We make light automation equipment and sell it through dealers to small workshops. They ask for a six-axis collaborative robot arm with a parallel gripper, to tend machines and move parts between benches.

1. Carry 12.5 kg at the tool face, besides the gripper, at a full reach of 1300 mm from the shoulder axis to the centre of the last wrist joint.
2. Return to a taught point within ±0.05 mm.
3. Turn at 120°/s at base and shoulder and 180°/s at the other joints. Each joint must turn a full turn either way from its middle, wherever the links don't meet.
4. Work for 10,000 hours before a gear is replaced.
5. Run from our control box: 48 V, 615 W at most, and one RS-485 pair. Its stop circuit cuts the 48 V; every joint must then hold its load.
6. Sense contact at the tool up to 100 N and 10 N m.
7. Grip with up to 140 N over a 38 mm stroke. The gripper must come off by hand.
8. Offer tools the ISO 9409-1-50-4-M6 face and an eight-pin M8 socket with 24 V, 1.5 A.
9. Stand on our dealers' benches, which have M8 slots 45 mm apart, within 260 x 260 mm. The foot must also fit their stands: four M8 on a 170 mm circle and two 8 mm pins on the same circle.
10. Weigh no more than 42 kg with gripper and bench mounting, so that two people can lift it.
11. Keep out dust and splashes to IP54.
12. Let a dealer reach any joint's electronics, and exchange a joint, with hand tools.

We need 4,000 a year. We have turning, milling, sheet cutting, assembly and electrical test in house, and regular suppliers for castings, forgings, mouldings, extrusions, springs, gears, motors, circuit boards, heat treatment and coating.

The designer's answer:

**What the stretched arm asks**

The worst case is the arm held level. The payload alone loads the shoulder with 12.5 kg x 9.81 x 1.304 m = 160 N m. With the gripper and the arm's own weight I estimate 304 N m at the shoulder, 139 at the elbow and 26 at the first wrist joint. Mass far out costs most, so the layout must keep the wrist light.

The ±0.05 mm is an angle of 0.05/1304 rad at the shoulder, or 8 seconds of arc. A good planetary gear with one minute of play would already let the tool move 0.38 mm. That points to strain wave gears, which have practically no play and leave room for a hollow middle.

**Six closed joints in three sizes**

Motors in the base with belts up the arm would lighten it, but a dealer couldn't exchange one joint, and belts hardly allow full turns. So each joint holds its own gear, motor, brake, encoders and drive board.

One joint size throughout would save tooling. But a large gear and motor weigh 4.36 kg against 1.00 kg for the small ones. Three of them at the wrist would add about 120 N m at the shoulder, which would then need over 420 N m. I use two large joints (151 mm across), one medium (117) and three small (90).

Every housing is a T: output at one end, cap at the other, a port square to both. The links add up to 612.7 + 571.55 + 119.85 = 1304 mm. The upper tube runs 176 mm beside the base axis and the forearm 39 mm beside it, so the tubes pass each other when the elbow folds. The wrist meets the upper arm before the elbow is fully folded.

**Torque asked and torque given**

All gears are 101:1, and I count 65% efficiency and round the motors' torque down. A heat test must show that the closed housings let them give it all day.

| Joint | Asked | Motor, all day | Gear, all day | Peak allowed |
|---|---|---|---|---|
| Large | 304 N m | 4.75 x 101 x 0.65 = 311 | 280 | 330 |
| Medium | 139 N m | 2.4 x 101 x 0.65 = 157 | 140 | 150 |
| Small | 26 N m | 0.65 x 101 x 0.65 = 42 | 64 | 54 |

The stretched shoulder is over its continuous rating by 9%. Only 26 N m is left to speed up a payload with 21 kg m² of inertia, so it must start gently there. The 142 mm gear already leaves just 4.5 mm of housing wall; a larger one would mean a larger and heavier joint. Is 12.5 - 24/(9.81 x 1.304) = 10.6 kg all day enough for the buyer, or must the joint grow? That leaves the gear no margin on my estimate, so the arm must be weighed before the figure is promised. Nor has the elbow any, at 139 of 140 N m. With the wrist bent outward the tool face lies 47 mm further out, which adds 12.5 x 9.81 x 0.047 = 6 N m and takes the elbow to 145. That is under its peak of 150, but a load held all day must be lighter there.

At 120°/s the large motors turn at 2020 rpm and at 180°/s the others at 3030, under their 2200, 3300 and 3800 rpm.

A crossed roller bearing in each gear carries the tilting load. Sixteen class 12.9 screws fix each output flange; on the large one they hold about 16 x 10.8 kN x 0.15 x 0.05 m = 1300 N m, above the gear's collision limit of 841.

**Holding when the power goes**

A spring drops a 4 mm pin between the teeth of a star wheel on the motor shaft, and a 2 W solenoid keeps it lifted. A rigid wheel would stop the shaft dead, and the moving arm would overload the gear. So the wheel slips between two linings, at 420, 195 and 70 N m at the joint. With a fifth less friction the large one still holds 336 N m.

The price of so few teeth is that the joint sinks before the pin catches. With three, the motor may turn up to 120°. That is 1.2° at the joint, or 27 mm at full reach from the shoulder alone, and can trap a hand. So the large star wheels have six teeth, which halve the sink to 13.5 mm. The elbow keeps three and can add 14 mm, so a hand under the load is still at risk. The elbow needs six teeth too, once their stress is worked out, and the risk assessment must settle how hands are kept from the 13.5 + 7 mm that remain. At 2020 rpm a tooth of the large wheel passes every 5 ms, and its greater weight raises the stress of a catch at full speed from about 1000 to 1200 MPa, against a yield of 1350. Whether the pin still catches then, and the teeth bear it, must be tested. If power goes while the stretched arm lowers its payload at 120°/s, the clutch must take up 0.5 x 21 x 2.09² = 46 J from the payload's inertia alone; arm and rotor can double that. For the payload alone it slips about 46 / (420 - 304) = 0.4 rad, or half a metre, and with a fifth less friction 46 / (336 - 304) = 1.4 rad, so that the load falls to the bench. The controller must slow such moves; how far, stopping tests with the weakest linings must show.

**Tubes, ends and the bend**

A cast arm would need long cores and thick walls. Extruded 6063 tube gives an even 3 mm wall: 108 mm across for the upper arm, 84 for the forearm. One 84 mm tube for both would bend 2.2 times as much in the upper arm. Even the whole 304 N m stresses the upper tube's bored ends, 2.5 mm thick, to only 14 MPa away from their pin slots; stiffness sets the diameter.

Welding would soften the tube, so turned 6061 ends are bonded in over a 40 mm lap. The glue there sees about 1 MPa. A pin in a slot sets each end's angle. The elbow bend is A356, gravity cast round a sand core.

**Castings, turned pieces and mouldings**

At six housings an arm, die casting in A380 pays for its dies. It asks for 0.5 to 1° of draft in the cores, 0.5 mm of stock on machined faces, and cores that draw along the joint and out of the port. Output flanges are turned from 7075 for their threads. Motor shafts are C45, hardened and ground for bearings and seal. Caps are moulded in PC-ABS and seam bands in NBR. The base is turned from thick-walled tube, and the bench plate milled from plate.

Gears, motors, bearings, encoder rings, solenoids, changer and gripper are bought. The small gear's outer ring is made to order at 84 mm to suit the 90 mm housing.

**Seams that a dealer can open**

A spigot enters each port and is held by eight or ten radial countersunk screws. One stands 7° out of step, so the seam closes one way only. A rubber band covers the screws and an O-ring seals the spigot. Turning seams have a PTFE slide ring and an X-ring, and caps a foam gasket.

**One full turn without slip rings**

A slip ring for 12.8 A and data would fill the hollow joint and wear. One turn each way is little enough for loose wires. Four fine silicone wires and a data pair run from board to board through a lined tube in each joint, with 290 to 365 mm free to twist. That is 360°/0.29 m = 1240° a metre at worst, which is severe, and more where the twist gathers.

Fuses of 15 A as far as the elbow, 8 A beyond and 2 A at the tool protect the bus.

**Feeling the tool**

Motor current shows large collisions, but gear friction hides light ones. So a three-spoked strain gauge body sits behind the tool flange. It measures 100 N and 10 N m, while a full payload with gripper pulls 134 N. The body can't measure that, and the stress in its 1.2 mm blades is still to be worked out. It must be made stiffer, for 134 + 100 = 234 N at rest; what a swung load adds, and the moment, are still to be worked out; light touches will then read less finely.

**Order of assembly**

Each joint is built and tested alone: bearing and stator, rotor, gear, flange with cable tube, brake, board. The base joint goes on the foot and is wired from below. Then follow shoulder, upper tube, elbow, bend, forearm, wrists and tool end. The long wire sets are tied into the tubes while these are open, and the tool board is plugged in before its seam closes; all other bus plugs go on through the open caps. Caps and gripper come last, so every drive board can be reached again behind three to five screws. For the tool board a fitter opens the last seam.

**Check against the brief**

The model below doesn't have the stiffer force sensor or the elbow's six teeth yet. Those two, the risk assessment, the weighing, the tests named above and below and the buyer's answer on payload hold up its release.

1. Payload and reach: met at 1304 mm for short spells and gentle moves; missed as a load held all day, by 9% at the shoulder's gear, with no margin at the elbow's. Further out than the tool face the controller must allow less, about 11 kg at the fingertips.
2. ±0.05 mm: to be tested.
3. Speeds: met by the motors, but not with full torque, and missed where the stretched arm must lower its payload more slowly. 330 N m at 120°/s is 690 W before losses, and the supply gives 615. Full turns: met where the links are clear; the wires' life is to be tested. There are no hard stops, so the controller must count turns.
4. 10,000 hours: met, at a mean motor speed of 2000 rpm, only while mean torque stays under 178, 87 and 52 N m. Held at 280 N m, a large gear lasts 10,000 x (178/280)³ = 2,600 hours. The controller adds that up and lengthens the pauses in heavier work: at 280 N m a mean of 2000 x (178/280)³ = 514 rpm lasts the 10,000 hours.
5. Supply: met, at 48 V x 12.8 A = 614 W and one RS-485 pair, as long as the controller plans each move within that. Holding: met at rest, after the sink named above; missed if power goes while the stretched arm lowers its payload at full speed, until such moves are slowed.
6. Contact sensing: met by estimate with light loads; missed with a full payload, whose weight alone exceeds the range. Accuracy is to be tested.
7. Gripper: met, 38 mm and 140 N, with a hand latch. It takes parts from 24 to 62 mm across. Holding 12.5 kg by friction alone would need a coefficient of 0.44 with no margin, so heavy parts want fingers that the workshop shapes to them and screws on. The controller holds the flat ones to half the weight at which an oily part slips in a sudden stop; a test must find that weight. Whether the gripper's brake keeps hold of a part when the stop circuit cuts its power is also to be tested.
8. Tool face and socket: met, with four M6 on a 50 mm circle and eight pins with 1.5 A; the socket gives 24 V only, and the gripper's cable occupies it while the gripper is in use.
9. Bench and stands: met, with a plate 230 mm square, its holes 4 x 45 = 180 mm apart, and the foot's bolts and pins on 170 mm.
10. Mass: not shown until the arm is weighed. The budget is 35.3 kg; the pieces add up to an estimated 38 kg, only 4 under the limit.
11. IP54: to be tested. Without a gasket at its cover the foot would rely on the flat pad under it. So a flat NBR gasket, 1 mm thick, lies between cover and foot, in a recess 4.5 mm deep that keeps the cover 0.5 mm clear of the pad.
12. Service: met by the seams, caps and plugs; for the base joint the foot must come off the bench.

Volume: 4,000 a year, or 24,000 housings, suits the processes chosen; a supplier must still be found to grind the shafts.

design.py (build123d, millimetres) builds the pieces and their assembly, and ends with product, the parts list, where each made piece names the folder of its shop programs. Its other words: bodies: what moves as one, the first standing still; joins: how the copies of a body hold; joints: a tree, each at 0 in the pose drawn; stops: copies that meet at the end of a range; couples: gears, screws, belts and cables; springs: their two ends; order: each copy with the way it comes from, and how far; show: about six seconds of the product at work; stands: false if it is held, hung or bolted down; mounted: what a wall, door or bench holds; yearly: how many are made in a year; spec: the ratings, loads, sizes and flows of such a product; drives: what moves each axis; tools: tool points with their payload; harnesses: wires and cables with their ends, holds and runs, cut to length. Part 1 of 3:

FILE: design.py
"""Six-axis collaborative arm, 1300 mm reach, with a parallel gripper, on its adapter plate."""

import math
from collections import defaultdict
from functools import cache

from build123d import *


# ---------------------------------------------------------------- axes
SHOULDER_HEIGHT = 180.7
UPPER_ARM = 612.7
FOREARM = 571.55
UPPER_ARM_SIDE = 176  # the tubes' and the wrist's distances beside axis 1
FOREARM_SIDE = 39
WRIST_SIDE = 174.15
WRIST_DROP = 119.85
TOOL_REACH = 116.55
POSE = {"base": -6, "shoulder": 70, "elbow": 102.5, "wrist 1": 82.5, "wrist 2": 90, "wrist 3": 33}
RATIO, EFFICIENCY = 101, 0.65  # 200 and 202 teeth, the ring turns
VOLTS = 48

# ---------------------------------------------------------------- standards and fits
PITCH = {2: 0.4, 3: 0.5, 4: 0.7, 5: 0.8, 6: 1.0, 8: 1.25}
CLEAR = {2: 2.4, 3: 3.4, 4: 4.5, 5: 5.5, 6: 6.6, 8: 8.5}
CAP_HEAD = {2: 3.8, 3: 5.5, 4: 7, 5: 8.5, 6: 10, 8: 13}  # ISO 4762
KEY = {2: 1.5, 3: 2.5, 4: 3, 5: 4, 6: 5, 8: 6}
SUNK_HEAD = 2.24  # ISO 10642, times the thread
SUNK = 0.3  # countersunk heads lie this far under their face
PLAY = 0.025  # a side, off a spigot
CENTRE = 0.005  # a side, off the ground pilot that centres the wave generator
PILOT = 0.015  # a side, off gear and bearing plate in their turned seats: the middle of H7/h6
BOND = 0.04  # a side, off a bonded seat
PRESS = 0.03  # a side, onto a pressed seat
FIT = 0.01  # a side: a bearing's or an encoder's ring is this loose where it slides or is bonded
JOURNAL = 0.004  # a side, onto a rotor bearing's journal (k5); it takes about 0.01 of the C3 clearance of 0.02 to 0.027
PIN_FIT = 0.015  # a side: a dowel is this tight in one piece and this loose in the other
LEAD = 0.5  # lead-in chamfer
STOCK = 0.5  # on machined faces of die castings
DRAFT = math.tan(math.radians(1))

# ---------------------------------------------------------------- joints
BAND, BAND_THICK, BAND_STRETCH = 1.5, 2, 0.6  # the seam bands: depth of their grooves, thickness, stretch a side
CAP_WALL, CAP_LIP, CAP_LIP_HIGH, CAP_TAPER, CAP_LEAN = 2.2, 1.7, 5, 5, 3.5
CAP_WELL, CAP_FLOOR, CAP_WASHER = 7.4, 2, 0.5  # the screws' wells and sealing washers
BOSS_WALL, BOSS_EDGE, BOSS_ROOT = 1.6, 1.5, CAP_WALL / 2  # the boss round each well, and its blend into the cap's inside
GASKET, GASKET_FREE = 1, 3  # the foam's seats lie this far each side of the cap's edge; its free thickness
INDEX = 7  # one screw of each seam stands this many degrees out of step, so that the seam closes one way only
CORD, CORD_ROOM, CORD_GROOVE, CORD_Z = 1.5, 1.2, 2, -1.6  # the O-ring on each spigot, between the seam and its screws
QUAD, QUAD_ROOM, QUAD_GROOVE, QUAD_Z = 2, 1.75, 2.4, 2.8  # the X-ring that turns with the output flange in the housing's nose
GEAR_LAND, NOSE_RELIEF = 6, 0.2  # the gear's seat takes its brim and this much of its race; the X-ring's bore before it is wider
FLANGE_SCREWS = 16
BEARING_WIDE, TUBE_BEARING_WIDE, SEAL_WIDE = 7, 4, 4
FRONT_SINK = 3.5  # the front bearing lies this deep, under the snap ring that takes the wave generator's thrust toward the cap
SNAP_THICK, SNAP_WIDE, SNAP_GAP, SNAP_PLAY = 1.5, 2.3, 6, 0.05  # that ring, type SB without lugs, and its play a side in its groove
PLATE_LIP, BEARING_SPRING = 1.2, 1.5  # behind the rear bearing, which floats: the plate's lip and the wave washer's working height
TUBE_AIR, TAIL_SINK = 1.5, 3  # round the cable tube in the shaft; its tail bearing lies this deep, clear of the ring's set screw
SEAL_STOP, SEAL_LEDGE, TRACK_RELIEF = 1.5, 1, 0.1  # the shaft seal's shoulder; its track lies under the bearing's seat
PLATE_FLOOR, PLATE_RIM, SUPPORT, SPACER, BOARD = 4, 7.5, 5, 5, 1.6  # the stack behind the motor
STUD, POST_TAP, POST_ROOM = 10, 7, 7.4  # the posts' studs, their threads in the bearing plate, their notches in the board
DECK_PIN, DECK_PIN_LONG, DECK_PIN_SEAT = 3, 18, 5.5  # two dowels pass the support plate and locate the board
DECK_HOLE, DECK_SLOT = 3.1, 4.1  # the board takes one in a drilled hole, the other in a slot that points at it
WASHER, LINING, STAR = 1, 0.8, 1.5  # the brake's clutch
TOOTH_ROOT, TOOTH_TIP, TOOTH_SUNK, TOOTH_BLEND = 11, 2.5, 2.5, 10
WAVE_SPRING, SPRING_FREE, SPRING_STRIP, PRELOAD = 2, 4.5, 0.5, 0.2
FRICTION = 0.35  # of the linings on the star wheel, within a fifth
SHAFT_FLAT, TUBE_FLAT = 1, 0.5  # the flats that key washers and rings
PIN, PIN_STROKE, SOLENOID, SOLENOID_HIGH, SOLENOID_NOSE, SOLENOID_PITCH = 4, 2.5, 11, 16, 8, 1
READER, READER_AIR, READER_OFFSET = 0.9, 0.4, 1.8  # an iC-MU's height, the air over it, and from its middle to the outer track
RING_HIGH, RING_FACE, RING_SCREW_Z, RING_SCREW, SET_SCREW = 5, 1.2, 3.2, 2, 4  # the encoder rings
# Each ring slides this far either way on its flat, and is locked where its air is right: the motor ring against a gauge that stands on
# the board's posts, the output ring on a feeler foil over its readers. Only the readers' own height, within 0.1, is left over
MOTOR_RING_SET, OUTPUT_RING_SET = 0.6, 1
RING_ANGLE, KEY_WAY = 5, 5  # both set screws face the port: one over the board at this angle, one along a slot in the support plate
BUSH_SEAT, BUSH_WALL, BUSH_LIP, BUSH_GRIP = 2.8, 1.5, 2, 0.13  # the bush on the cable tube's mouth
LINER = 0.4  # the wall of the cable tube's PTFE liner, whose collar the bush holds down
TIE_HOLE, TIE_MOUNT = 3, (12, 6, 3.5)  # for cable ties: holes in the boards, saddles in the tubes' ends
WIDE_PAD, SMALL_PAD = (50, 12), (32, 7)  # thermal pads, under all six transistors of a bridge
LEAD_ANGLE = -18  # where the motor's leads leave, from the port


class Sizes:
    def __init__(self, **sizes):
        vars(self).update(sizes)


# The two sizes of bus. From a socket's middle it is tie to its cable tie, whose two holes stand bridge apart, and peg to its pegs;
# tail is the wires' length between plug and tie.
# With two to a pole, heavy wires bear 19 A and their Mini-Fit plugs 18, light wires 8 A and their Nano-Fit plugs 12
BUS_PINS = ["+48V", "+48V", "A", "GND", "GND", "B"]
HEAVY = Sizes(wire="AWG16", fuse=15, across=7.2, tie=30, tail=8.7, bridge=10, peg=4, pegs=8.4, peg_hole=3)
LIGHT = Sizes(wire="AWG22", fuse=8, across=4.4, tie=21, tail=7.1, bridge=7, peg=3.7, pegs=5, peg_hole=1.7)


def joint_size(**sizes):
    """One size of joint. Its axis is z, toward the cap; the port's axis is x; the output lies at -z."""
    j = Sizes(**sizes)
    j.seat_r = j.r - BAND
    j.nose = -j.out + j.gap
    j.gear_face = -j.out + j.flange_rise
    j.wave_z = j.gear_face + j.wave_screw + 0.7
    j.wave_top = j.wave_z + j.wave_long
    j.wave_holes_r = (j.tube[1] + j.front[0]) / 4
    j.dish_z = j.gear_face - j.flange_web
    j.race_z = j.gear_face + j.spline_long
    j.gear_seat = j.race_z + j.race_long + j.brim
    j.land_z = j.gear_seat - j.brim - GEAR_LAND
    j.nose_r = j.gear_r + NOSE_RELIEF
    j.web_top = j.gear_seat + 1 + j.web
    j.front_top = j.web_top - FRONT_SINK
    j.front_z = j.front_top - BEARING_WIDE
    j.snap_z, j.snap_top = j.front_top - SNAP_PLAY, j.front_top + SNAP_THICK + SNAP_PLAY
    j.seal_z = j.front_z - SEAL_STOP - SEAL_WIDE
    j.hub_z = j.seal_z - LEAD
    j.track_r = j.front[0] / 2 - TRACK_RELIEF
    j.stack_z = j.web_top + 1 + j.winding
    j.barrel_top = j.stack_z + j.stack + j.winding + 3.5
    j.barrel_r = j.stator_r + PLAY
    j.boss_r = j.stator_r + 4.5
    j.front_seat_r = j.front[1] / 2 + FIT
    j.plate_top = j.barrel_top + PLATE_FLOOR
    j.rear_top = j.plate_top - PLATE_LIP - BEARING_SPRING
    j.rear_z = j.rear_top - j.rear_wide
    j.bearing_spring = (sum(j.rear) / 2, j.rear[1] - 0.4)
    j.plate_r = j.post_r + 3.2
    j.clutch_z = j.plate_top + 0.5
    j.star_z = j.clutch_z + 2 * WASHER + WAVE_SPRING + LINING
    j.clip_z = j.star_z + STAR + LINING + WASHER
    j.lining_bore = j.stub + 1
    j.spring_force = 1000 * j.slip / RATIO / (2 * FRICTION * (j.lining_bore / 2 + j.lining_r) / 2)
    j.support_z = j.plate_top + PLATE_RIM
    j.deck_z = j.support_z + SUPPORT
    j.board_z = j.deck_z + SPACER
    j.board_top = j.board_z + BOARD
    j.motor_ring_z = j.board_z - READER - READER_AIR
    j.output_ring_z = j.board_top + READER + READER_AIR
    j.shaft_top = j.motor_ring_z - RING_FACE - MOTOR_RING_SET
    j.tail_z = j.shaft_top - TAIL_SINK - TUBE_BEARING_WIDE
    j.ring_seat = j.tail[0]
    j.tube_head = j.dish_z - 1.5
    j.tube_flat_z = j.output_ring_z - OUTPUT_RING_SET
    j.bush_z = j.output_ring_z + RING_HIGH + OUTPUT_RING_SET + BUSH_SEAT
    j.tube_top = j.bush_z - LINER
    j.reader_r = j.pole * j.pole_pairs / math.pi - READER_OFFSET
    j.board_flat = j.post_r - j.flat_back
    j.rated = min(j.gear_torque, math.floor(j.motor_torque * RATIO * EFFICIENCY))
    j.motor_amps = round(j.motor_torque * j.motor_rpm * math.pi / 30 / (math.sqrt(1.5) * VOLTS), 1)  # rms, in each lead
    return j


# The gears are of the high-torque build: they bear gear_torque without end and 841, 369 and 191 N m in a collision, and last
# 10,000 hours at 2000 rpm and a mean of 178, 87 and 52. Through them, losses counted, the motors lift 311, 157 and 42 N m all day.
# At full reach 12.5 kg on top of the hand ask 304, 139 and 26 N m. In use the hand counts as payload, and the controller, which holds
# the joints to peak, allows less as the load lies further from the flange.
# slip is what the brake's clutch holds at the joint with no help from the gear's friction. With a fifth less it still holds these loads;
# with a fifth more and all of that friction it slips at 775, 360 and 129 N m, under the collision limits.
# The gear's screws are of class 12.9, on degreased faces (friction 0.15). The flange's, at 9, 4.5 and 2 N m, hold 1300, 620 and 275 N m;
# those into the housing, at 7.5, 3.7 and 1.6 N m, hold 1070, 505 and 220.
# sockets: x, y and the way each faces. J1 is the bus by the tube, J2 the bus by the port, J3 the motor, J4 the brake, J5 the thermistor.
LARGE = joint_size(
    name="Large", r=75.5, out=81, gap=1.5, seat=14, overlap=1.1, blend=3.5, bore_r=69.5, wall=4.6,
    seam_screw=5, seam_count=10, seam_long=12, spigot_r=61.5, flange_rise=4, flange_web=7,
    rim=56, slope=20, crown=94, tilt=2.5, dome=3, edge=8, post_r=63.5, flat_back=2, cap_play=0.95,
    posts={33: 50, 98: 40, 180: 40, -98: 40, -33: 50},
    gear=32, gear_r=71, gear_holes_r=66, gear_screw=5, gear_screw_long=35, spline_r=55, spline_holes_r=50, race_r=58,
    flange_screw_long=30, pitch_r=40.6, spline_long=15, race_long=24, brim=4, roller=4,
    wave_long=12, wave_screw=4, wave_screw_long=20, gear_grams=2940,
    web=6.5, front=(50, 65), snap_groove=66.5, seal=58, rear=(40, 52), rear_wide=7, rear_free=4, rear_load=55, tube=(25, 32), tail=(25, 32), tube_bore=20,
    stator_r=57.5, air_r=43.5, rotor_bore=72, stack=28, winding=6.5, stator_rim=2.8, slots=24, poles=28,
    motor_torque=4.75, motor_rpm=2200, motor_grams=(710, 300, 405), motor_wire="AWG12",
    stub=38, lining_r=25, star_teeth=6, clip=1.75, groove=36, pin_r=38, ring_r=28, pole=1.28, pole_pairs=64,
    plate_angles=(60, 150, 210, 300), pin_angles=(75, 195), board_angles=(45, 135, 225, 315), board_r=67.5, pad=WIDE_PAD, pad_at=(-2, -45),
    sockets={"J1": (-38, 22, -100), "J2": (27, 34, -50), "J3": (44, -19, 0), "J4": (-14, 45, 90), "J5": (44, -7, 0)},
    buses={"J1": HEAVY, "J2": HEAVY}, ties=("J1", "J2"), gear_torque=280, peak=330, slip=420, speed=120)
MEDIUM = joint_size(
    name="Medium", r=58.5, out=64.5, gap=1.5, seat=12, overlap=1.1, blend=4, bore_r=53, wall=4,
    seam_screw=4, seam_count=10, seam_long=10, spigot_r=46.5, flange_rise=3, flange_web=6,
    rim=35, slope=25, crown=70, tilt=6, dome=4, edge=12, post_r=48.5, flat_back=3, cap_play=0.85,
    posts={50: 25, 130: 10, -130: 10, -50: 25},
    gear=25, gear_r=55, gear_holes_r=51, gear_screw=4, gear_screw_long=30, spline_r=42.5, spline_holes_r=38.5, race_r=44.75,
    flange_screw_long=25, pitch_r=31.8, spline_long=12, race_long=21, brim=3, roller=3.5,
    wave_long=10, wave_screw=3, wave_screw_long=16, gear_grams=1310,
    web=5.5, front=(40, 52), snap_groove=53.5, seal=47, rear=(30, 42), rear_wide=7, rear_free=2.7, rear_load=50, tube=(20, 27), tail=(17, 23), tube_bore=14,
    stator_r=42.5, air_r=31.5, rotor_bore=51, stack=23, winding=5.5, stator_rim=2.2, slots=18, poles=20,
    motor_torque=2.4, motor_rpm=3300, motor_grams=(320, 140, 190), motor_wire="AWG14",
    stub=28, lining_r=19, star_teeth=3, clip=1.5, groove=26.6, pin_r=30, ring_r=20, pole=1.5, pole_pairs=32,
    plate_angles=(32, 148, 212, 328), pin_angles=(41, 221), board_angles=(90, 195, 319), board_r=51, pad=WIDE_PAD, pad_at=(-2, -33),
    sockets={"J1": (-27, 13, -85), "J2": (22, 23, -35), "J3": (27, -10.5, 0), "J4": (-11, 38, 90), "J5": (29, -23.5, 0)},
    buses={"J1": LIGHT, "J2": HEAVY}, ties=("J1",), gear_torque=140, peak=150, slip=195, speed=180)
SMALL = joint_size(
    name="Small", r=45, out=57, gap=1.2, seat=9.5, overlap=0, blend=6, bore_r=40, wall=3.6,
    seam_screw=3, seam_count=8, seam_long=8, spigot_r=35, flange_rise=2, flange_web=4.5,
    rim=29, slope=21, crown=60.5, tilt=2.5, dome=3.5, edge=8, post_r=35, flat_back=1.5, cap_play=0.6,
    posts={46: 20, 180: 20, -46: 20},
    gear=20, gear_r=42, gear_holes_r=39, gear_screw=3, gear_screw_long=25, spline_r=35, spline_holes_r=29.5, race_r=33.5,
    flange_screw_long=20, pitch_r=25.4, spline_long=10, race_long=16.5, brim=3, roller=2.5,
    wave_long=8, wave_screw=2, wave_screw_long=12, gear_grams=760,
    web=5, front=(30, 42), snap_groove=43.2, seal=37, rear=(30, 37), rear_wide=4, rear_free=2.6, rear_load=35, tube=(15, 21), tail=(15, 21), tube_bore=12,
    stator_r=30, air_r=21.5, rotor_bore=33, stack=14, winding=4.5, stator_rim=1.8, slots=18, poles=20,
    motor_torque=0.65, motor_rpm=3800, motor_grams=(119, 54, 70), motor_wire="AWG20",
    stub=26, lining_r=17.5, star_teeth=3, clip=1.2, groove=24.9, pin_r=25, ring_r=17.5, pole=1.5, pole_pairs=32,
    plate_angles=(30, 120, 210, 300), pin_angles=(78, 195), board_angles=(105, 222, 327), board_r=39.5, pad=SMALL_PAD, pad_at=(-1.5, -22.5),
    sockets={"J1": (-23.5, 9, -86), "J2": (15.5, 22, -58), "J3": (23, -8.5, 270), "J4": (-10.5, 22, 90), "J5": (18, -19, 0)},
    buses={"J1": LIGHT, "J2": LIGHT}, ties=("J1", "J2"), gear_torque=64, peak=54, slip=70, speed=180)

# Port faces, from the joint's axis
LARGE_PORT = UPPER_ARM_SIDE - LARGE.out
MEDIUM_PORT = 75
SMALL_PORT = WRIST_DROP - SMALL.out
LONG_PORT = WRIST_SIDE - FOREARM_SIDE - SMALL.out

# ---------------------------------------------------------------- tubes and bend
BEND_LEG = UPPER_ARM_SIDE - FOREARM_SIDE - MEDIUM.out
BEND_RADIUS, BEND_WAIST, BEND_WALL, BEND_STOCK = 61, 4.3, 4, 1.5
# A tube is bored to seat_r at both ends, where a slot at key_angle takes the pin that clocks each bonded end
UPPER_TUBE = Sizes(r=54, wall=3, seat_r=51.5, key_angle=180)
FORE_TUBE = Sizes(r=42, wall=3, seat_r=39.5, key_angle=90)
LAP, LAP_GAP, LAP_LAND = 40, 0.15, 8  # the bonded lap inside a tube, and the land that centres it
LAP_PIN, LAP_PIN_LONG, LAP_PIN_PROUD, LAP_SLOT, LAP_SLOT_LONG = 3, 4, 1.1, 1.7, 6
# A tube's end: its rim runs to land, its cone to cone, and the tube begins at long
SHOULDER_FLARE = Sizes(j=LARGE, tube=UPPER_TUBE, land=8, cone=31, long=35.5, blend=10)
ELBOW_COLLAR = Sizes(j=MEDIUM, tube=UPPER_TUBE, land=4, cone=10, long=14, blend=10)
FOREARM_FLARE = Sizes(j=MEDIUM, tube=FORE_TUBE, land=7, cone=23, long=27.5, blend=10)
WRIST_COLLAR = Sizes(j=SMALL, tube=FORE_TUBE, land=2.5, cone=7.5, long=11, blend=10)
UPPER_TUBE.long = UPPER_ARM - LARGE_PORT - MEDIUM_PORT - SHOULDER_FLARE.long - ELBOW_COLLAR.long
FORE_TUBE.long = FOREARM - BEND_LEG - SMALL_PORT - FOREARM_FLARE.long - WRIST_COLLAR.long

# ---------------------------------------------------------------- base and adapter plate
BASE_HIGH = SHOULDER_HEIGHT - LARGE.out
FOOT_R, FOOT_HIGH, CONE_TOP = 95, 17, 81
BOLT_R, BOLT_ANGLES, BOLT_SEAT = 85, (45, 135, 225, 315), 23  # four M8 on a 170 circle
BOLT_WASHER = 1.6
POCKET_R, POCKET_FLANK = 8.3, 52  # the bolts' pockets open like a V
DOWEL, DOWEL_SEAT, DOWEL_SLOT, DOWEL_ANGLES = 8, 10, 1, (0, 180)
COVER_R, COVER, COVER_HOLES_R, COVER_ANGLES = 79, 3, 74, (20, 110, 200, 290)
COVER_GASKET = 1
COVER_SEAT = COVER + 0.5 + COVER_GASKET  # the recess under the foot takes cover and gasket, and leaves 0.5 free
INLET_Z, INLET_FACE, INLET_THREAD, INLET_SPOT = 36, 84, 20, 30  # the socket behind the base
STAY_R, STAY_ANGLE, STAY, STAY_STUD = 45, 79, 55, 6  # the post under the base joint that carries the bus's clip
P_CLIP, P_CLIP_WIDE, P_CLIP_BAND, P_CLIP_REACH = 7, 10, 1.2, 10
ADAPTER, ADAPTER_THICK, ADAPTER_PAD_R, ADAPTER_PAD, ADAPTER_HOLES, ADAPTER_SINK = 230, 12, 96, 9, 180, 8.2
ADAPTER_CORNER, ADAPTER_EDGE, BENCH_HOLE, BENCH_SINK = 3, 0.4, 9, 15
FOOT_Z = ADAPTER_THICK + ADAPTER_PAD

# ---------------------------------------------------------------- tool end; z = 0 at its seam
TOOL_FACE = SMALL.out - TOOL_REACH
TOOL_END, TOOL_EDGE, TOOL_MOUTH_R = -53, 3.5, 32
SOCKET_Z, SOCKET_FLAT, SOCKET_FLAT_LONG = -22, 44, 16
SENSOR_Z, SENSOR_THICK, SENSOR_HUB_R, SENSOR_RING_R, SPOKES, SPOKE, SPOKE_ROOT = -42, 7, 17, 31, 3, 6, 2.2
BLADE_X, BLADE, BLADE_LONG, BLADE_SLOT = 28, 1.2, 27, 2.5  # the thin blade across each spoke's end, and the slot behind it
SENSOR_HOLES_R, SENSOR_HUB_HOLES_R, SENSOR_PILOT_R, SENSOR_PLAY = 35.7, 11.5, 6, 0.2  # its pilots only lead it onto the pins
# On each face three pins in radial slots centre the sensor and carry the torque, and can't strain it
SENSOR_PIN, SENSOR_PIN_SEAT, SENSOR_SLOT, SENSOR_HUB_PINS_R, SENSOR_PINS = 4, 6, (4.8, 4.04), 13, (30, 150, 270)
TOOL_POSTS, TOOL_BOARD_R = (90, 210, 330), 39.2
TOOL_BOARD_Z = SENSOR_Z + SENSOR_THICK + SPACER
ISO_SPIGOT_R, ISO_RECESS_R, ISO_RECESS, ISO_HOLES_R, ISO_PIN = 31.5, 15.75, 6, 25, 6  # ISO 9409-1-50-4-M6
TOOL_SEAL_Z = -49.5

# ---------------------------------------------------------------- changer and gripper; z = 0 at the tool face
CHANGER_R, CHANGER = 35.5, 13.6
TONGUE_WIDE, TONGUE_THICK, TONGUE_Z, TONGUE_PLAY = 10, 3, -9, 0.15  # the latch's tongue, and its room a side in the gripper's stud
GRIPPER_LONG, GRIPPER_WIDE, GRIPPER_CORNER = 90, 62, 8
GRIPPER_BLEND, SHELL_PLUG, SHELL_PLUG_THICK, SHELL_PLUGS_Z = 2, 8, 2, (-67, -87)
GUARD_SCREW, GUARD_SCREW_HEAD, GUARD_SCREW_ANGLES = 3.6, 1.2, (14, 40)
NECK_END, SHOULDER_END, SHELL_END, BUMPER_END = -45, -66, -102, -112
SLIDE_END, FINGER_END = -115, -157.6
FINGER_THICK, FINGER_WIDE, FINGER_FOOT, FINGER_X, FINGER_HOLES = 4, 28, 17.5, 33, ((-7, -7), (-7, 7))
TIP_WALL, TIP_LONG, STROKE = 2, 35, 19
PINION_R = 6
CABLE_D, CLIP_ANGLE, CLIP_R, CABLE_Z, OUTLET_ANGLE = 4.6, 162, 45, -7, 5

UP = (Align.CENTER, Align.CENTER, Align.MIN)
DOWN = (Align.CENTER, Align.CENTER, Align.MAX)
FLIP = Rot(180, 0, 0)


# ================================================================ sketching helpers
def polar(r, angle, z=0):
    return (r * math.cos(math.radians(angle)), r * math.sin(math.radians(angle)), z)


def spaced(count, start=0):
    return [start + 360 * k / count for k in range(count)]


def corners(points):
    """Breaks the corners of an outline: (x, y, c) has a chamfer c, (x, y, -r) a radius r.
    Gives (x, y, radius of the arc that ends there; positive if it turns left)."""
    out = []
    for before, here, after in zip([points[-1], *points], points, [*points[1:], points[0]]):
        size = here[2] if len(here) > 2 else 0
        if not size:
            out.append((here[0], here[1], 0))
            continue
        at = Vector(here[:2])
        back, on = (Vector(before[:2]) - at).normalized(), (Vector(after[:2]) - at).normalized()
        reach = size if size > 0 else -size / math.tan(math.acos(back.dot(on)) / 2)
        start, end = at + back * reach, at + on * reach
        out += [(start.X, start.Y, 0), (end.X, end.Y, 0 if size > 0 else math.copysign(size, on.cross(back).Z))]
    return out


def outline(points, plane=Plane.XY):
    path = corners(points)
    with BuildSketch(plane) as sketch:
        with BuildLine():
            for start, end in zip([path[-1], *path], path):
                if end[2]:
                    RadiusArc(start[:2], end[:2], -end[2])
                else:
                    Line(start[:2], end[:2])
        make_face()
    return sketch.sketch


def section(points):
    """Half a section of a round piece, from (radius, z) points."""
    return outline(points, Plane.XZ)


def ring_section(inner, outer, low, high, edge=0):
    return [(inner, low, edge), (outer, low, edge), (outer, high, edge), (inner, high, edge)]


def port_face(length):
    """A port's face on +x, with z pointing out of it."""
    return Location(Plane((length, 0, 0), x_dir=(0, 0, 1), z_dir=(1, 0, 0)))


def groove(r, floor, z, wide):
    """A groove in a round outside, for a section that rises there."""
    return [(r, z - wide / 2), (floor, z - wide / 2), (floor, z + wide / 2), (r, z + wide / 2)]


def flatted(d, flat, sides):
    """A round with a flat on +x or, with two sides, on -x as well."""
    with BuildSketch() as shape:
        Circle(d / 2)
        with PolarLocations(d - flat, sides):
            Rectangle(d, d, mode=Mode.SUBTRACT)
    return shape.sketch


def spigot(j, z=0):
    """The section of a spigot that enters a port, up to its shoulder at z."""
    r, end = j.bore_r - PLAY, z + 0.5 - j.seat
    return [(j.spigot_r, end, LEAD), (r, end, LEAD), *groove(r, j.bore_r - CORD_ROOM, z + CORD_Z, CORD_GROOVE), (r, z)]


def seam_screws(j, face=Location()):
    """Heads of the radial screws under a band, for a port whose face is z = 0."""
    first, *rest = spaced(j.seam_count, 180 / j.seam_count)
    return [face * Rot(0, 0, a) * Pos(j.seat_r - SUNK, 0, -j.seat / 2) * Rot(0, 90, 0) for a in (first + INDEX, *rest)]


@cache
def port_cut(j):
    """What is machined off a port whose face is z = 0: face, band seat, bore and countersunk holes."""
    head, hole = SUNK_HEAD * j.seam_screw / 2, CLEAR[j.seam_screw] / 2
    with BuildPart() as sink:
        revolve(section([(0, 1), (head + SUNK, 1), (head + SUNK, SUNK), (hole, hole - head), (hole, -7), (0, -7)]), Axis.Z)
    with BuildPart() as cut:
        revolve(section([(0, 3), (0, -j.seat), (j.bore_r, -j.seat), (j.bore_r, 0, LEAD), (j.seat_r, 0),
                         (j.seat_r, -j.seat), (j.r + 0.3, -j.seat), (j.r + 0.3, 3)]), Axis.Z)
        with Locations(*seam_screws(j)):
            add(sink.part)
    return cut.part


def rim_plane(j, lift=0):
    """The slanted underside of a cap."""
    return Plane(Pos(0, 0, j.rim) * Rot(0, -j.slope, 0)).offset(lift)


# ================================================================ base
def make_adapter_plate():
    with BuildPart() as plate:
        with BuildSketch():
            RectangleRounded(ADAPTER, ADAPTER, ADAPTER_CORNER)
        extrude(amount=ADAPTER_THICK)
        with Locations((0, 0, ADAPTER_THICK)):
            with GridLocations(ADAPTER_HOLES, ADAPTER_HOLES, 2, 2):  # M8, on the bench's 45 slots
                CounterBoreHole(BENCH_HOLE / 2, BENCH_SINK / 2, ADAPTER_SINK)
        chamfer(plate.faces().sort_by(Axis.Z)[-1].edges(), ADAPTER_EDGE)
        Cylinder(ADAPTER_PAD_R, FOOT_Z, align=UP)
        chamfer(plate.edges().sort_by(Axis.Z)[-1], 1)
        with Locations(*[polar(BOLT_R, a, FOOT_Z) for a in BOLT_ANGLES]):
            Hole(8 / 2)
        with Locations(*[polar(BOLT_R, a, FOOT_Z) for a in DOWEL_ANGLES]):
            Hole(DOWEL / 2 - PIN_FIT)
        chamfer(plate.faces().sort_by(Axis.Z)[0].edges(), ADAPTER_EDGE)
    return plate.part


def base_section():
    j = LARGE
    return [(COVER_R, 0, LEAD), (FOOT_R, 0, 0.8), (FOOT_R, FOOT_HIGH, -10), (j.r, CONE_TOP, -10),
            (j.r, BASE_HIGH - j.seat), (j.seat_r, BASE_HIGH - j.seat), (j.seat_r, BASE_HIGH),
            (j.bore_r, BASE_HIGH, LEAD), (j.bore_r, COVER_SEAT), (COVER_R, COVER_SEAT)]


def pocket_outline(reach=32):
    """A bolt's pocket, for the bolt on +x."""
    tip = BOLT_R - POCKET_R / math.sin(math.radians(POCKET_FLANK))
    x, y, _ = polar(reach, POCKET_FLANK)
    return [(tip + x, y), (tip, 0, -POCKET_R), (tip + x, -y)]


def make_base():
    with BuildPart() as base:
        revolve(section(base_section()), Axis.Z)
        add(Pos(0, 0, BASE_HIGH) * port_cut(LARGE), mode=Mode.SUBTRACT)
        for angle in BOLT_ANGLES:
            floor = Plane(Pos(0, 0, BOLT_SEAT) * Rot(0, 0, angle))
            extrude(outline(pocket_outline(40), floor), CONE_TOP - BOLT_SEAT, dir=(0, 0, 1), mode=Mode.SUBTRACT)
        with Locations(*[polar(BOLT_R, a, BOLT_SEAT) for a in BOLT_ANGLES]):
            Cylinder(CLEAR[8] / 2, BOLT_SEAT, align=DOWN, mode=Mode.SUBTRACT)
        with Locations(polar(BOLT_R, DOWEL_ANGLES[0])):
            Hole(DOWEL / 2 + PIN_FIT, DOWEL_SEAT)
        with BuildSketch():
            with Locations(polar(BOLT_R, DOWEL_ANGLES[1])):
                SlotCenterToCenter(DOWEL_SLOT, DOWEL + 2 * PIN_FIT)
        extrude(amount=DOWEL_SEAT, mode=Mode.SUBTRACT)
        with Locations(*[polar(COVER_HOLES_R, a, COVER_SEAT) for a in COVER_ANGLES]):
            Hole(3 / 2, 9)
        with Locations(Plane((0, INLET_FACE, INLET_Z), z_dir=(0, 1, 0))):
            Cylinder(INLET_SPOT / 2, 15, align=UP, mode=Mode.SUBTRACT)
            Hole(INLET_THREAD / 2, 20)
    return base.part


def make_base_cover():
    with BuildPart() as cover:
        Cylinder(COVER_R - 0.5, COVER, align=UP)
        with Locations(*[polar(COVER_HOLES_R, -a, COVER) for a in COVER_ANGLES]):
            CounterSinkHole(CLEAR[3] / 2, SUNK_HEAD * 3 / 2, counter_sink_angle=90)
    return cover.part


def make_base_gasket():  # cut from sheet
    with BuildPart() as gasket:
        add(make_ring(2 * LARGE.bore_r + 1, 2 * COVER_R - 1, COVER_GASKET))
        with Locations(*[polar(COVER_HOLES_R, a, COVER_GASKET) for a in COVER_ANGLES]):
            Hole(CLEAR[3] / 2)
    return gasket.part


# ================================================================ housings, caps and bands
@cache
def housing_skin(j, port):
    """The outside of a housing as cast: barrel and port, blended, cut off under the cap."""
    with BuildPart() as skin:
        with Locations(Pos(0, 0, -j.out - 20) * Rot(0, 0, 180)):
            Cylinder(j.r, j.out + j.crown + 40, align=UP)
        with Locations(port_face(0) * Rot(0, 0, 180)):
            Cylinder(j.r - 0.3, port + STOCK, align=UP)
        fillet(skin.edges().filter_by(GeomType.BSPLINE), j.blend)
        split(bisect_by=rim_plane(j, -GASKET), keep=Keep.BOTTOM)
        split(bisect_by=Plane.XY.offset(j.nose - STOCK), keep=Keep.TOP)
    return skin.part


def drafted(r, start, end, way=1):
    """A round core that widens from start to end, or (way -1) a boss that narrows."""
    return section([(0, start), (r, start, -0.6 * (way > 0)), (r + way * DRAFT * abs(end - start), end), (0, end)])


@cache
def gear_room(j):
    floor, hub_r, mouth = j.gear_seat + 1, j.front[1] / 2 + 2.8, j.nose - 10
    wall_r = j.gear_r - STOCK - DRAFT * (j.gear_seat - j.nose)
    ledge_r, stop_z = j.gear_holes_r - j.gear_screw - 1, j.front_z - SEAL_STOP - STOCK
    with BuildPart() as room:
        revolve(section([(0, mouth), (wall_r + DRAFT * (j.gear_seat - mouth), mouth), (wall_r, j.gear_seat - STOCK, -1),
                         (ledge_r, j.gear_seat - STOCK), (ledge_r - 1.5, floor), (hub_r + 0.3, floor, -1),
                         (hub_r, j.hub_z, -1), (j.seal / 2 - STOCK + 0.1, j.hub_z), (j.seal / 2 - STOCK, stop_z), (0, stop_z)]), Axis.Z)
    return room.part


@cache
def stator_barrel(j):
    """The stator's barrel and the bearing plate's bosses, before coring. In the elbow they rise past the rim into the cap"""
    high = j.barrel_top - j.web_top
    with BuildPart() as barrel:
        revolve(drafted(j.stator_r + 2.8 + DRAFT * high, j.web_top, j.barrel_top + STOCK, -1), Axis.Z)
        with Locations(*[polar(j.boss_r, a, j.web_top) for a in j.plate_angles]):
            Cone(3.2 + DRAFT * high, 3.2, high + STOCK, align=UP)
        with Locations(Rot(0, 0, LEAD_ANGLE) * Pos(j.stator_r + 2, 0, j.barrel_top - j.winding - 2.5)):  # notch for the leads
            Cone(5.5, 6, j.winding + 4, align=UP, mode=Mode.SUBTRACT)
    return barrel.part


@cache
def motor_room(j):
    top, bearing_z = j.crown + 10, j.front_z + STOCK
    with BuildPart() as room:
        revolve(drafted(j.r - j.wall, j.web_top, top), Axis.Z)
        add(stator_barrel(j), mode=Mode.SUBTRACT)
        revolve(drafted(j.stator_r - STOCK - DRAFT * (j.barrel_top - j.stack_z), j.stack_z + STOCK, top), Axis.Z)
        revolve(drafted(j.stator_r - 1.5, j.web_top, j.stack_z + 1), Axis.Z)
        revolve(drafted(j.front[1] / 2 - STOCK, bearing_z, j.web_top + 1), Axis.Z)
        with Locations((0, 0, j.front_z - SEAL_STOP - STOCK)):
            Cone(j.seal / 2 - SEAL_LEDGE - STOCK, j.seal / 2 - SEAL_LEDGE - STOCK + 0.1, 4, align=UP)
    return room.part


@cache
def port_room(j, port):
    mouth_r, draft = j.bore_r - 0.3, 0.55 * DRAFT
    with BuildPart() as room:
        with Locations(port_face(0)):
            Cone(mouth_r - draft * port, mouth_r + draft * 10, port + 10, align=UP)
        with Locations((0, 0, j.web_top)):  # the gear's wall goes on inside the port
            Cylinder(j.r - 0.5, j.out + 20, align=DOWN, mode=Mode.SUBTRACT)
        revolve(drafted(j.r - j.wall, j.web_top, j.crown + 10), Axis.Z, mode=Mode.SUBTRACT)
    return room.part


def gear_bore(j):
    """From the nose inward: the X-ring's bore, a ramp, and the gear's short seat."""
    return [(j.nose_r, j.nose, LEAD), (j.nose_r, j.land_z - 1), (j.gear_r, j.land_z), (j.gear_r, j.gear_seat)]


def make_housing(j, port):
    stop_z, ledge_r = j.front_z - SEAL_STOP, j.seal / 2 - SEAL_LEDGE
    with BuildPart() as housing:
        add(housing_skin(j, port))
        add(stator_barrel(j))
        for room in (gear_room(j), motor_room(j), port_room(j, port), port_face(port) * port_cut(j)):
            add(room, mode=Mode.SUBTRACT)
        # nose and gear seat
        revolve(section([(j.gear_r - 14, j.nose - 2), (j.r + 1, j.nose - 2), (j.r + 1, j.nose), *gear_bore(j),
                         (j.gear_r - 14, j.gear_seat)]), Axis.Z, mode=Mode.SUBTRACT)
        # seats of seal, front bearing, stator and bearing plate
        revolve(section([(0, j.hub_z), (j.seal / 2, j.hub_z, LEAD), (j.seal / 2, stop_z), (ledge_r, stop_z),
                         (ledge_r, j.front_z), (j.front_seat_r, j.front_z),
                         (j.front_seat_r, j.web_top, LEAD), (j.stator_r - 2, j.web_top), (j.stator_r - 2, j.stack_z),
                         (j.barrel_r, j.stack_z), (j.barrel_r, j.barrel_top, LEAD), (j.boss_r + 4, j.barrel_top),
                         (j.boss_r + 4, j.barrel_top + 2), (0, j.barrel_top + 2)]), Axis.Z, mode=Mode.SUBTRACT)
        with Locations((0, 0, j.hub_z)):
            Cone(j.seal / 2 + LEAD, j.seal / 2 - LEAD, 2 * LEAD, align=UP, mode=Mode.SUBTRACT)
        with Locations((0, 0, j.snap_z)):  # groove for the snap ring, type SB
            Cylinder(j.snap_groove / 2, j.snap_top - j.snap_z, align=UP, mode=Mode.SUBTRACT)
        with Locations(*[polar(j.gear_holes_r, a, j.gear_seat) for a in spaced(12, 15)]):
            Cylinder(j.gear_screw / 2, j.web + 1, align=UP, mode=Mode.SUBTRACT)
        with Locations(*[polar(j.boss_r, a, j.barrel_top) for a in j.plate_angles]):
            Hole(3 / 2, 9.5)
    return housing.part


def cap_crown(j, wall):
    """A cap's body, less a wall: a cone that leans toward the port, under a shallow dome."""
    rise = j.r * math.tan(math.radians(j.slope))
    taper, lean, tilt = (math.tan(math.radians(a)) for a in (CAP_TAPER, CAP_LEAN, j.tilt))
    r = j.r + 0.3 - rise * lean - wall
    waist = j.rim + CAP_LIP_HIGH
    low, edge_z = j.rim - rise - 5, j.crown - j.dome - wall
    with BuildPart() as crown:
        with BuildSketch(Plane.XZ) as half:
            with BuildLine():
                edge = (r - (edge_z - waist) * taper, edge_z)
                Polyline((0, j.crown - wall), (0, low), (r + (waist - low) * taper, low), edge)
                TangentArc((0, j.crown - wall), edge, tangent=(1, 0))
            make_face()
            fillet(half.vertices().sort_by_distance(edge)[0], j.edge - wall)
        revolve(axis=Axis.Z)
    return crown.part.transform_geometry(Matrix([[1, 0, lean, rise * taper - lean * waist], [0, 1, 0, 0], [tilt, 0, 1, 0]]))


def cap_well(j, angle, wall):
    """The well of a cap screw, open toward the outside; with a wall, the boss round it."""
    floor = j.deck_z + j.posts[angle] + (0 if wall else CAP_FLOOR)
    with BuildPart() as well:
        with BuildSketch(Plane(Rot(0, 0, angle) * Pos(j.post_r + 10, 0, floor))):
            SlotCenterToCenter(20, CAP_WELL + 2 * wall)
        extrude(amount=j.crown - floor + 1, taper=-2)
        if wall:
            fillet(well.faces().sort_by(Axis.Z)[0].edges(), BOSS_EDGE)
    return well.part


@cache
def cap_outside(j):
    with BuildPart() as lip:
        with Locations((0, 0, j.rim)):
            Cone(j.r + CAP_LIP + 50 * DRAFT, j.r + CAP_LIP - 50 * DRAFT, 100)
        split(bisect_by=rim_plane(j, CAP_LIP_HIGH), keep=Keep.BOTTOM)
        fillet(lip.faces().sort_by(Axis.Z)[-1].edges(), 0.6)
    with BuildPart() as cap:
        add(cap_crown(j, 0))
        for angle in j.posts:
            add(cap_well(j, angle, 0), mode=Mode.SUBTRACT)
        add(lip.part)
        split(bisect_by=rim_plane(j), keep=Keep.TOP)
    return cap.part


@cache
def cap_inside(j):
    with BuildPart() as recess:  # for the gasket
        with Locations((0, 0, j.rim)):
            Cone(j.r + j.cap_play + 50 * DRAFT, j.r + j.cap_play - 50 * DRAFT, 100)
        split(bisect_by=rim_plane(j, GASKET), keep=Keep.BOTTOM)
    crown, bosses = cap_crown(j, CAP_WALL), [cap_well(j, angle, BOSS_WALL) for angle in j.posts]
    with BuildPart() as room:
        add(crown)
        add(bosses, mode=Mode.SUBTRACT)
        fillet(room.edges(Select.NEW), BOSS_ROOT)
        add(recess.part)
        with Locations(*[polar(j.post_r, angle, j.deck_z + post) for angle, post in j.posts.items()]):
            Cylinder(CLEAR[3] / 2, CAP_FLOOR, align=UP)
    return room.part


def make_cap(j):
    with BuildPart() as cap:
        add(cap_outside(j))
        add(cap_inside(j), mode=Mode.SUBTRACT)
    return cap.part


def gasket_ovals(j):
    return [(r / math.cos(math.radians(j.slope)), r) for r in (j.r - 0.1, j.r - 3.4)]


def make_cap_gasket(j):
    outer, inner = gasket_ovals(j)
    with BuildPart() as gasket:
        with BuildSketch():
            Ellipse(*outer)
            Ellipse(*inner, mode=Mode.SUBTRACT)
        extrude(amount=GASKET_FREE)  # closed-cell EPDM foam, squeezed by a third
    return gasket.part


def make_band(j):  # drawn as moulded; stretched onto its seat it stands 0.5 proud
    bore = j.seat_r - BAND_STRETCH
    with BuildPart() as band:
        revolve(section(ring_section(bore, bore + BAND_THICK, -j.seat + 0.05, j.overlap - 0.05)), Axis.Z)
    return band.part


def slide_ring_section(j):
    return ring_section(j.nose_r - 0.3, j.seat_r - 0.7 if j.overlap else j.r, 0, j.gap - 0.3)


def make_slide_ring(j):
    with BuildPart() as ring:
        revolve(section(slide_ring_section(j)), Axis.Z)
    return ring.part


# ================================================================ tubes and bend
def lap_slot(tube):
    """The slot in a tube's end, for a pin on +x."""
    half, floor = LAP_PIN / 2 + PLAY, tube.seat_r + LAP_SLOT
    return [(tube.seat_r - 2, -half), (floor, -half, -1.1), (floor, half, -1.1), (tube.seat_r - 2, half)]


def make_arm_tube(tube):
    with BuildPart() as arm:
        with BuildSketch():
            Circle(tube.r)
            Circle(tube.r - tube.wall, mode=Mode.SUBTRACT)
        extrude(amount=tube.long)
        for end in (Rot(0, 0, tube.key_angle), Pos(0, 0, tube.long) * Rot(0, 0, tube.key_angle) * FLIP):
            with Locations(end):
                Cylinder(tube.seat_r, LAP + 1, align=UP, mode=Mode.SUBTRACT)
                Cone(tube.seat_r + 0.3, tube.seat_r - 0.3, 0.6, align=UP, mode=Mode.SUBTRACT)
            extrude(outline(lap_slot(tube), Plane(end)), LAP_SLOT_LONG, both=True, mode=Mode.SUBTRACT)
    return arm.part


def tube_end_section(end):
    j, tube = end.j, end.tube
    land_r, lap_r = tube.seat_r - BOND, tube.seat_r - LAP_GAP
    bore_r = min(lap_r - 3, j.spigot_r)
    step = [(j.seat_r, 0), (j.seat_r, j.overlap)] if j.overlap else []
    inside = [(bore_r, end.cone - 2), (j.spigot_r, end.cone - 2 - (j.spigot_r - bore_r))] if bore_r < j.spigot_r else []
    return [*spigot(j), *step, (j.r, j.overlap), (j.r, end.land, -4), (tube.r, end.cone, -end.blend), (tube.r, end.long),
            (land_r, end.long), (land_r, end.long + LAP_LAND), (lap_r, end.long + LAP_LAND + 1),
            (lap_r, end.long + LAP, 1), (bore_r, end.long + LAP, LEAD), *inside]


def lap_pin(end):
    """The mouth of the pin's hole in a tube's end, with z pointing out."""
    return Rot(0, 0, end.tube.key_angle) * Pos(end.tube.seat_r, 0, end.long + LAP_LAND / 2) * Rot(0, 90, 0)


def tie_seat(end):
    """Where the saddle lies in the bore of a tube's end, with z pointing to the axis."""
    bore_r = min(point[0] for point in tube_end_section(end))
    return Pos(math.sqrt(bore_r**2 - (TIE_MOUNT[1] / 2)**2), 0, end.long + LAP / 2) * Rot(0, -90, 0)


def make_tube_end(end):
    with BuildPart() as flare:
        revolve(section(tube_end_section(end)), Axis.Z)
        with Locations(*seam_screws(end.j)):
            Hole(end.j.seam_screw / 2, end.j.seam_long + 1)
        with Locations(lap_pin(end)):
            Hole(LAP_PIN / 2 - PIN_FIT, 6)
    return flare.part


BEND_PORTS = (port_face(BEND_LEG), Pos(0, 0, -BEND_LEG) * Rot(180, 0, 0))


def bend_body(r, mouth_r, past):
    """The bend's outside or its core: a quarter turn of radius r, and two mouths that run past the faces."""
    straight = BEND_LEG - BEND_RADIUS
    with BuildPart() as body:
        for angle in range(0, 91, 15):  # its back is flattest half way round
            less = BEND_WAIST * math.sin(math.radians(2 * angle))
            turn = Pos(BEND_RADIUS, 0, -BEND_RADIUS) * Rot(0, angle, 0)
            with BuildSketch(Plane(turn * Pos(less - BEND_RADIUS, 0, 0))):
                Circle(r - less)
        loft()
        with Locations(*[face * Pos(0, 0, -straight) for face in BEND_PORTS]):
            Cylinder(mouth_r, straight + past, align=UP)
    return body.part


def make_elbow_bend():
    with BuildPart() as bend:
        add(bend_body(MEDIUM.r, MEDIUM.r, 0))
        add(bend_body(MEDIUM.r - BEND_WALL, MEDIUM.bore_r - BEND_STOCK, 0), mode=Mode.SUBTRACT)
        for face in BEND_PORTS:
            add(face * port_cut(MEDIUM), mode=Mode.SUBTRACT)
    return bend.part

# ================================================================ tool end
def tool_housing_section():
    j = SMALL
    return [(TOOL_MOUTH_R, TOOL_END, 0.8), (j.r, TOOL_END, TOOL_EDGE), (j.r, -j.seat), (j.seat_r, -j.seat), (j.seat_r, 0),
            (j.bore_r, 0, LEAD), (j.bore_r, SENSOR_Z), (TOOL_MOUTH_R, SENSOR_Z, 0.8)]


SOCKET_FACE = Location(Plane((0, -SOCKET_FLAT, SOCKET_Z), x_dir=(1, 0, 0), z_dir=(0, -1, 0)))


def make_tool_housing():
    with BuildPart() as housing:
        revolve(section(tool_housing_section()), Axis.Z)
        add(port_cut(SMALL), mode=Mode.SUBTRACT)
        with Locations(SOCKET_FACE):
            Box(30, SOCKET_FLAT_LONG, 3, align=UP, mode=Mode.SUBTRACT)
            Hole(8 / 2, 6)  # M8 x 0.5
        with Locations(*[polar(SENSOR_HOLES_R, a, SENSOR_Z) for a in spaced(6)]):
            Hole(3 / 2, 6.5)
        with Locations(*[polar(SENSOR_HOLES_R, a, SENSOR_Z) for a in SENSOR_PINS]):
            Hole(SENSOR_PIN / 2 - PIN_FIT, SENSOR_PIN_SEAT)
            with Locations((0, 0, -SENSOR_PIN_SEAT)):  # the drill's point
                Cone(0, SENSOR_PIN / 2 - PIN_FIT, 0.3 * SENSOR_PIN, align=DOWN, mode=Mode.SUBTRACT)
    return housing.part


def sensor_section():
    return ring_section(SENSOR_PILOT_R, SMALL.bore_r - SENSOR_PLAY, SENSOR_Z, SENSOR_Z + SENSOR_THICK, LEAD)


def sensor_windows():
    with BuildSketch() as windows:
        Circle(SENSOR_RING_R)
        Circle(SENSOR_HUB_R, mode=Mode.SUBTRACT)
        with PolarLocations(BLADE_X / 2, SPOKES):
            Rectangle(BLADE_X, SPOKE, mode=Mode.SUBTRACT)
        with PolarLocations(BLADE_X, SPOKES):
            Rectangle(SENSOR_RING_R, SENSOR_RING_R, align=(Align.MIN, Align.CENTER), mode=Mode.SUBTRACT)
        fillet(windows.vertices(), SPOKE_ROOT)
    return windows.sketch


def make_force_sensor():
    """A hub on three measuring spokes. Each ends on a blade that gives way along it, so that a side force bends the others"""
    top = SENSOR_Z + SENSOR_THICK
    with BuildPart() as sensor:
        revolve(section(sensor_section()), Axis.Z)
        extrude(sensor_windows(), -SENSOR_Z, dir=(0, 0, -1), mode=Mode.SUBTRACT)
        with BuildSketch(Plane.XY.offset(SENSOR_Z)):
            with PolarLocations(BLADE_X + BLADE + BLADE_SLOT / 2, SPOKES):
                SlotOverall(BLADE_LONG, BLADE_SLOT, rotation=90)
            with Locations(*[Rot(0, 0, a) * Pos(r, 0) for r in (SENSOR_HUB_PINS_R, SENSOR_HOLES_R) for a in SENSOR_PINS]):
                SlotOverall(*SENSOR_SLOT)
        extrude(amount=SENSOR_THICK, mode=Mode.SUBTRACT)
        with Locations(*[polar(SENSOR_HOLES_R, a, top) for a in spaced(6)]):
            Hole(CLEAR[3] / 2)
        with Locations(*[polar(SENSOR_HOLES_R, a, top) for a in TOOL_POSTS]):
            Hole(3 / 2)
        with Locations(*[polar(SENSOR_HUB_HOLES_R, a, top) for a in spaced(6)]):
            Hole(CLEAR[4] / 2)
    return sensor.part


def tool_flange_section():
    groove = [(ISO_SPIGOT_R, TOOL_SEAL_Z - 1.3), (TOOL_MOUTH_R - 1.7, TOOL_SEAL_Z - 1.3),
              (TOOL_MOUTH_R - 1.7, TOOL_SEAL_Z + 1.3), (ISO_SPIGOT_R, TOOL_SEAL_Z + 1.3)]
    return [(ISO_RECESS_R, TOOL_FACE, LEAD), (ISO_SPIGOT_R, TOOL_FACE, LEAD), *groove, (ISO_SPIGOT_R, SENSOR_Z - 1.5, 0.8),
            (SENSOR_HUB_R, SENSOR_Z - 1.5), (SENSOR_HUB_R, SENSOR_Z), (SENSOR_PILOT_R - SENSOR_PLAY, SENSOR_Z),
            (SENSOR_PILOT_R - SENSOR_PLAY, SENSOR_Z + 3, LEAD), (0, SENSOR_Z + 3), (0, TOOL_FACE + ISO_RECESS),
            (ISO_RECESS_R, TOOL_FACE + ISO_RECESS)]


def make_tool_flange():  # ISO 9409-1-50-4-M6
    with BuildPart() as flange:
        revolve(section(tool_flange_section()), Axis.Z)
        with Locations(*[polar(ISO_HOLES_R, a, TOOL_FACE) for a in spaced(4, 45)]):
            Hole(6 / 2, 10)
        with Locations(polar(ISO_HOLES_R, -90, TOOL_FACE)):
            Hole(ISO_PIN / 2, 7)
        with Locations(*[polar(SENSOR_HUB_HOLES_R, a, SENSOR_Z) for a in spaced(6)]):
            Hole(4 / 2, 7)
        with Locations(*[polar(SENSOR_HUB_PINS_R, a, SENSOR_Z) for a in SENSOR_PINS]):
            Hole(SENSOR_PIN / 2 - PIN_FIT, SENSOR_PIN_SEAT)
    return flange.part


# ================================================================ changer and gripper
def sector(inner, outer, low, high, start, sweep):
    with BuildPart() as piece:
        revolve(Rot(0, 0, start) * section(ring_section(inner, outer, low, high)), Axis.Z, sweep)
    return piece.part


LATCH_ANGLE, LATCH_SWEEP, GUARD_SWEEP = 112, 60, 85
GUARD_SCREWS = [Rot(0, 0, CLIP_ANGLE + a) * Pos(CHANGER_R + 2, 0, CABLE_Z) * Rot(0, 90, 0) for a in GUARD_SCREW_ANGLES]
SHELL_PLUGS = [Rot(0, 0, side) * Pos(GRIPPER_LONG / 2, 0, z) * Rot(0, 90, 0) for side in (0, 180) for z in SHELL_PLUGS_Z]


def make_changer():
    with BuildPart() as changer:
        revolve(section([(0, 4), (ISO_RECESS_R - PLAY, 4, LEAD), (ISO_RECESS_R - PLAY, 0), (CHANGER_R, 0, LEAD),
                         (CHANGER_R, -CHANGER, 0.3), (15, -CHANGER, LEAD), (15, -2), (0, -2)]), Axis.Z)
        with Locations(*[Pos(polar(ISO_HOLES_R, a, -CHANGER)) * Rot(180, 0, 0) for a in spaced(4, 45)]):
            CounterBoreHole(CLEAR[6] / 2, 5.4, CHANGER - 4)
        with Locations(polar(ISO_HOLES_R, -90)):
            Hole(ISO_PIN / 2 + 0.02, 5)
        add(sector(CHANGER_R - 3, CHANGER_R + 1, 1 - CHANGER, -1, LATCH_ANGLE - LATCH_SWEEP / 2, LATCH_SWEEP + GUARD_SWEEP), mode=Mode.SUBTRACT)
        with Locations(Rot(0, 0, 90) * Pos(23, 0, TONGUE_Z)):  # guide of the latch
            Box(24, TONGUE_WIDE, TONGUE_THICK, mode=Mode.SUBTRACT)
        with Locations(Rot(0, 0, OUTLET_ANGLE) * Pos(CHANGER_R + 3, 0, CABLE_Z)):  # cable outlet
            Box(12, 16, 10)
    return changer.part


def make_changer_latch():
    with BuildPart() as latch:
        add(sector(CHANGER_R - 3, CHANGER_R + 1.5, 1 - CHANGER, -1, LATCH_ANGLE - LATCH_SWEEP / 2, LATCH_SWEEP))
        with Locations(Rot(0, 0, 90) * Pos(22.5, 0, TONGUE_Z)):  # its tongue locks the gripper's stud
            Box(21, TONGUE_WIDE, TONGUE_THICK)
        with Locations(Rot(0, 0, LATCH_ANGLE + 15) * Pos(CHANGER_R + 1.5, 0, -8) * Rot(0, 90, 0)):
            Hole(2.5, 1.5)
    return latch.part


def make_cable_guard():
    with BuildPart() as guard:
        add(sector(CHANGER_R - 3, CHANGER_R + 2, 1 - CHANGER, -1, LATCH_ANGLE + LATCH_SWEEP / 2, GUARD_SWEEP))
        with Locations(Rot(0, 0, CLIP_ANGLE) * Pos(CLIP_R, 0, CABLE_Z)):
            Box(CLIP_R - CHANGER_R, 8, 4, align=(Align.MAX, Align.CENTER, Align.CENTER))
            Cylinder(CABLE_D / 2 + 1.6, 8, rotation=(90, 0, 0))
            Cylinder(CABLE_D / 2 + 0.05, 8, rotation=(90, 0, 0), mode=Mode.SUBTRACT)
        with Locations(*GUARD_SCREWS):
            Hole(GUARD_SCREW / 2, GUARD_SCREW_HEAD)
    return guard.part


def make_guard_screw():  # only its head
    with BuildPart() as head:
        revolve(section([(0, -GUARD_SCREW_HEAD), (GUARD_SCREW / 2, -GUARD_SCREW_HEAD), (GUARD_SCREW / 2, 0, -0.6), (0, 0)]), Axis.Z)
        with BuildSketch():
            RegularPolygon(KEY[2] / 2, 6, major_radius=False)
        extrude(amount=-0.8, mode=Mode.SUBTRACT)
    return head.part


def make_shell_plug():
    with BuildPart() as plug:
        revolve(section([(0, -SHELL_PLUG_THICK), (SHELL_PLUG / 2, -SHELL_PLUG_THICK), (SHELL_PLUG / 2, 0.4, -0.6), (0, 0.4)]), Axis.Z)
        Box(SHELL_PLUG / 2, 1, SHELL_PLUG_THICK, mode=Mode.SUBTRACT)
    return plug.part


def make_gripper_body():
    flank = [(GRIPPER_WIDE / 2, SHELL_END), (GRIPPER_WIDE / 2, NECK_END + 8, -12), (GRIPPER_LONG / 2 + 5, -CHANGER)]
    with BuildPart() as body:
        extrude(outline([*flank, *[(-y, *rest) for y, *rest in flank[::-1]]], Plane.YZ), GRIPPER_LONG / 2, both=True)
        fillet([edge for face in body.faces().filter_by(Axis.X) for edge in face.edges().filter_by(Axis.Y, reverse=True)], GRIPPER_CORNER)
        revolve(section([(0, -CHANGER), (CHANGER_R, -CHANGER, 0.3), (CHANGER_R, NECK_END, -25), (54, SHOULDER_END),
                         (54, SHELL_END), (0, SHELL_END)]), Axis.Z, mode=Mode.INTERSECT)
        fillet([edge for edge in body.edges() if edge.geom_type not in (GeomType.LINE, GeomType.CIRCLE)], GRIPPER_BLEND)
        with Locations(*SHELL_PLUGS):
            Hole(SHELL_PLUG / 2, SHELL_PLUG_THICK)
        # the stud that the changer locks, and the slides' channel
        revolve(section([(0, -3), (15 - PLAY, -3, 1), (15 - PLAY, -CHANGER), (0, -CHANGER)]), Axis.Z)
        with Locations((0, 17, TONGUE_Z)):
            Box(TONGUE_WIDE + 2 * TONGUE_PLAY, 10 + 2 * TONGUE_PLAY, TONGUE_THICK + 2 * TONGUE_PLAY, mode=Mode.SUBTRACT)
        with Locations((0, 0, SHELL_END)):
            Box(GRIPPER_LONG - 10, 36.2, 8.1, align=UP, mode=Mode.SUBTRACT)
            Cylinder(3.03, 24.6, align=UP, mode=Mode.SUBTRACT)
    return body.part


def make_gripper_sole():
    with BuildPart() as sole:
        with BuildSketch(Plane.XY.offset(BUMPER_END)):
            RectangleRounded(GRIPPER_LONG + 1, GRIPPER_WIDE + 1, GRIPPER_CORNER)
        extrude(amount=SHELL_END - BUMPER_END - 4)
        fillet(sole.edges().group_by(Axis.Z)[0], 2)
        Box(GRIPPER_LONG - 16, FINGER_WIDE + 0.2, 300, mode=Mode.SUBTRACT)
    return sole.part


def make_gripper_frame(thick):
    """The shell's gasket and the guide plate under it."""
    with BuildPart() as frame:
        with BuildSketch():
            RectangleRounded(GRIPPER_LONG + 0.6, GRIPPER_WIDE + 0.6, GRIPPER_CORNER)
            Rectangle(GRIPPER_LONG - 16, FINGER_WIDE + 0.2, mode=Mode.SUBTRACT)
        extrude(amount=-thick)
    return frame.part
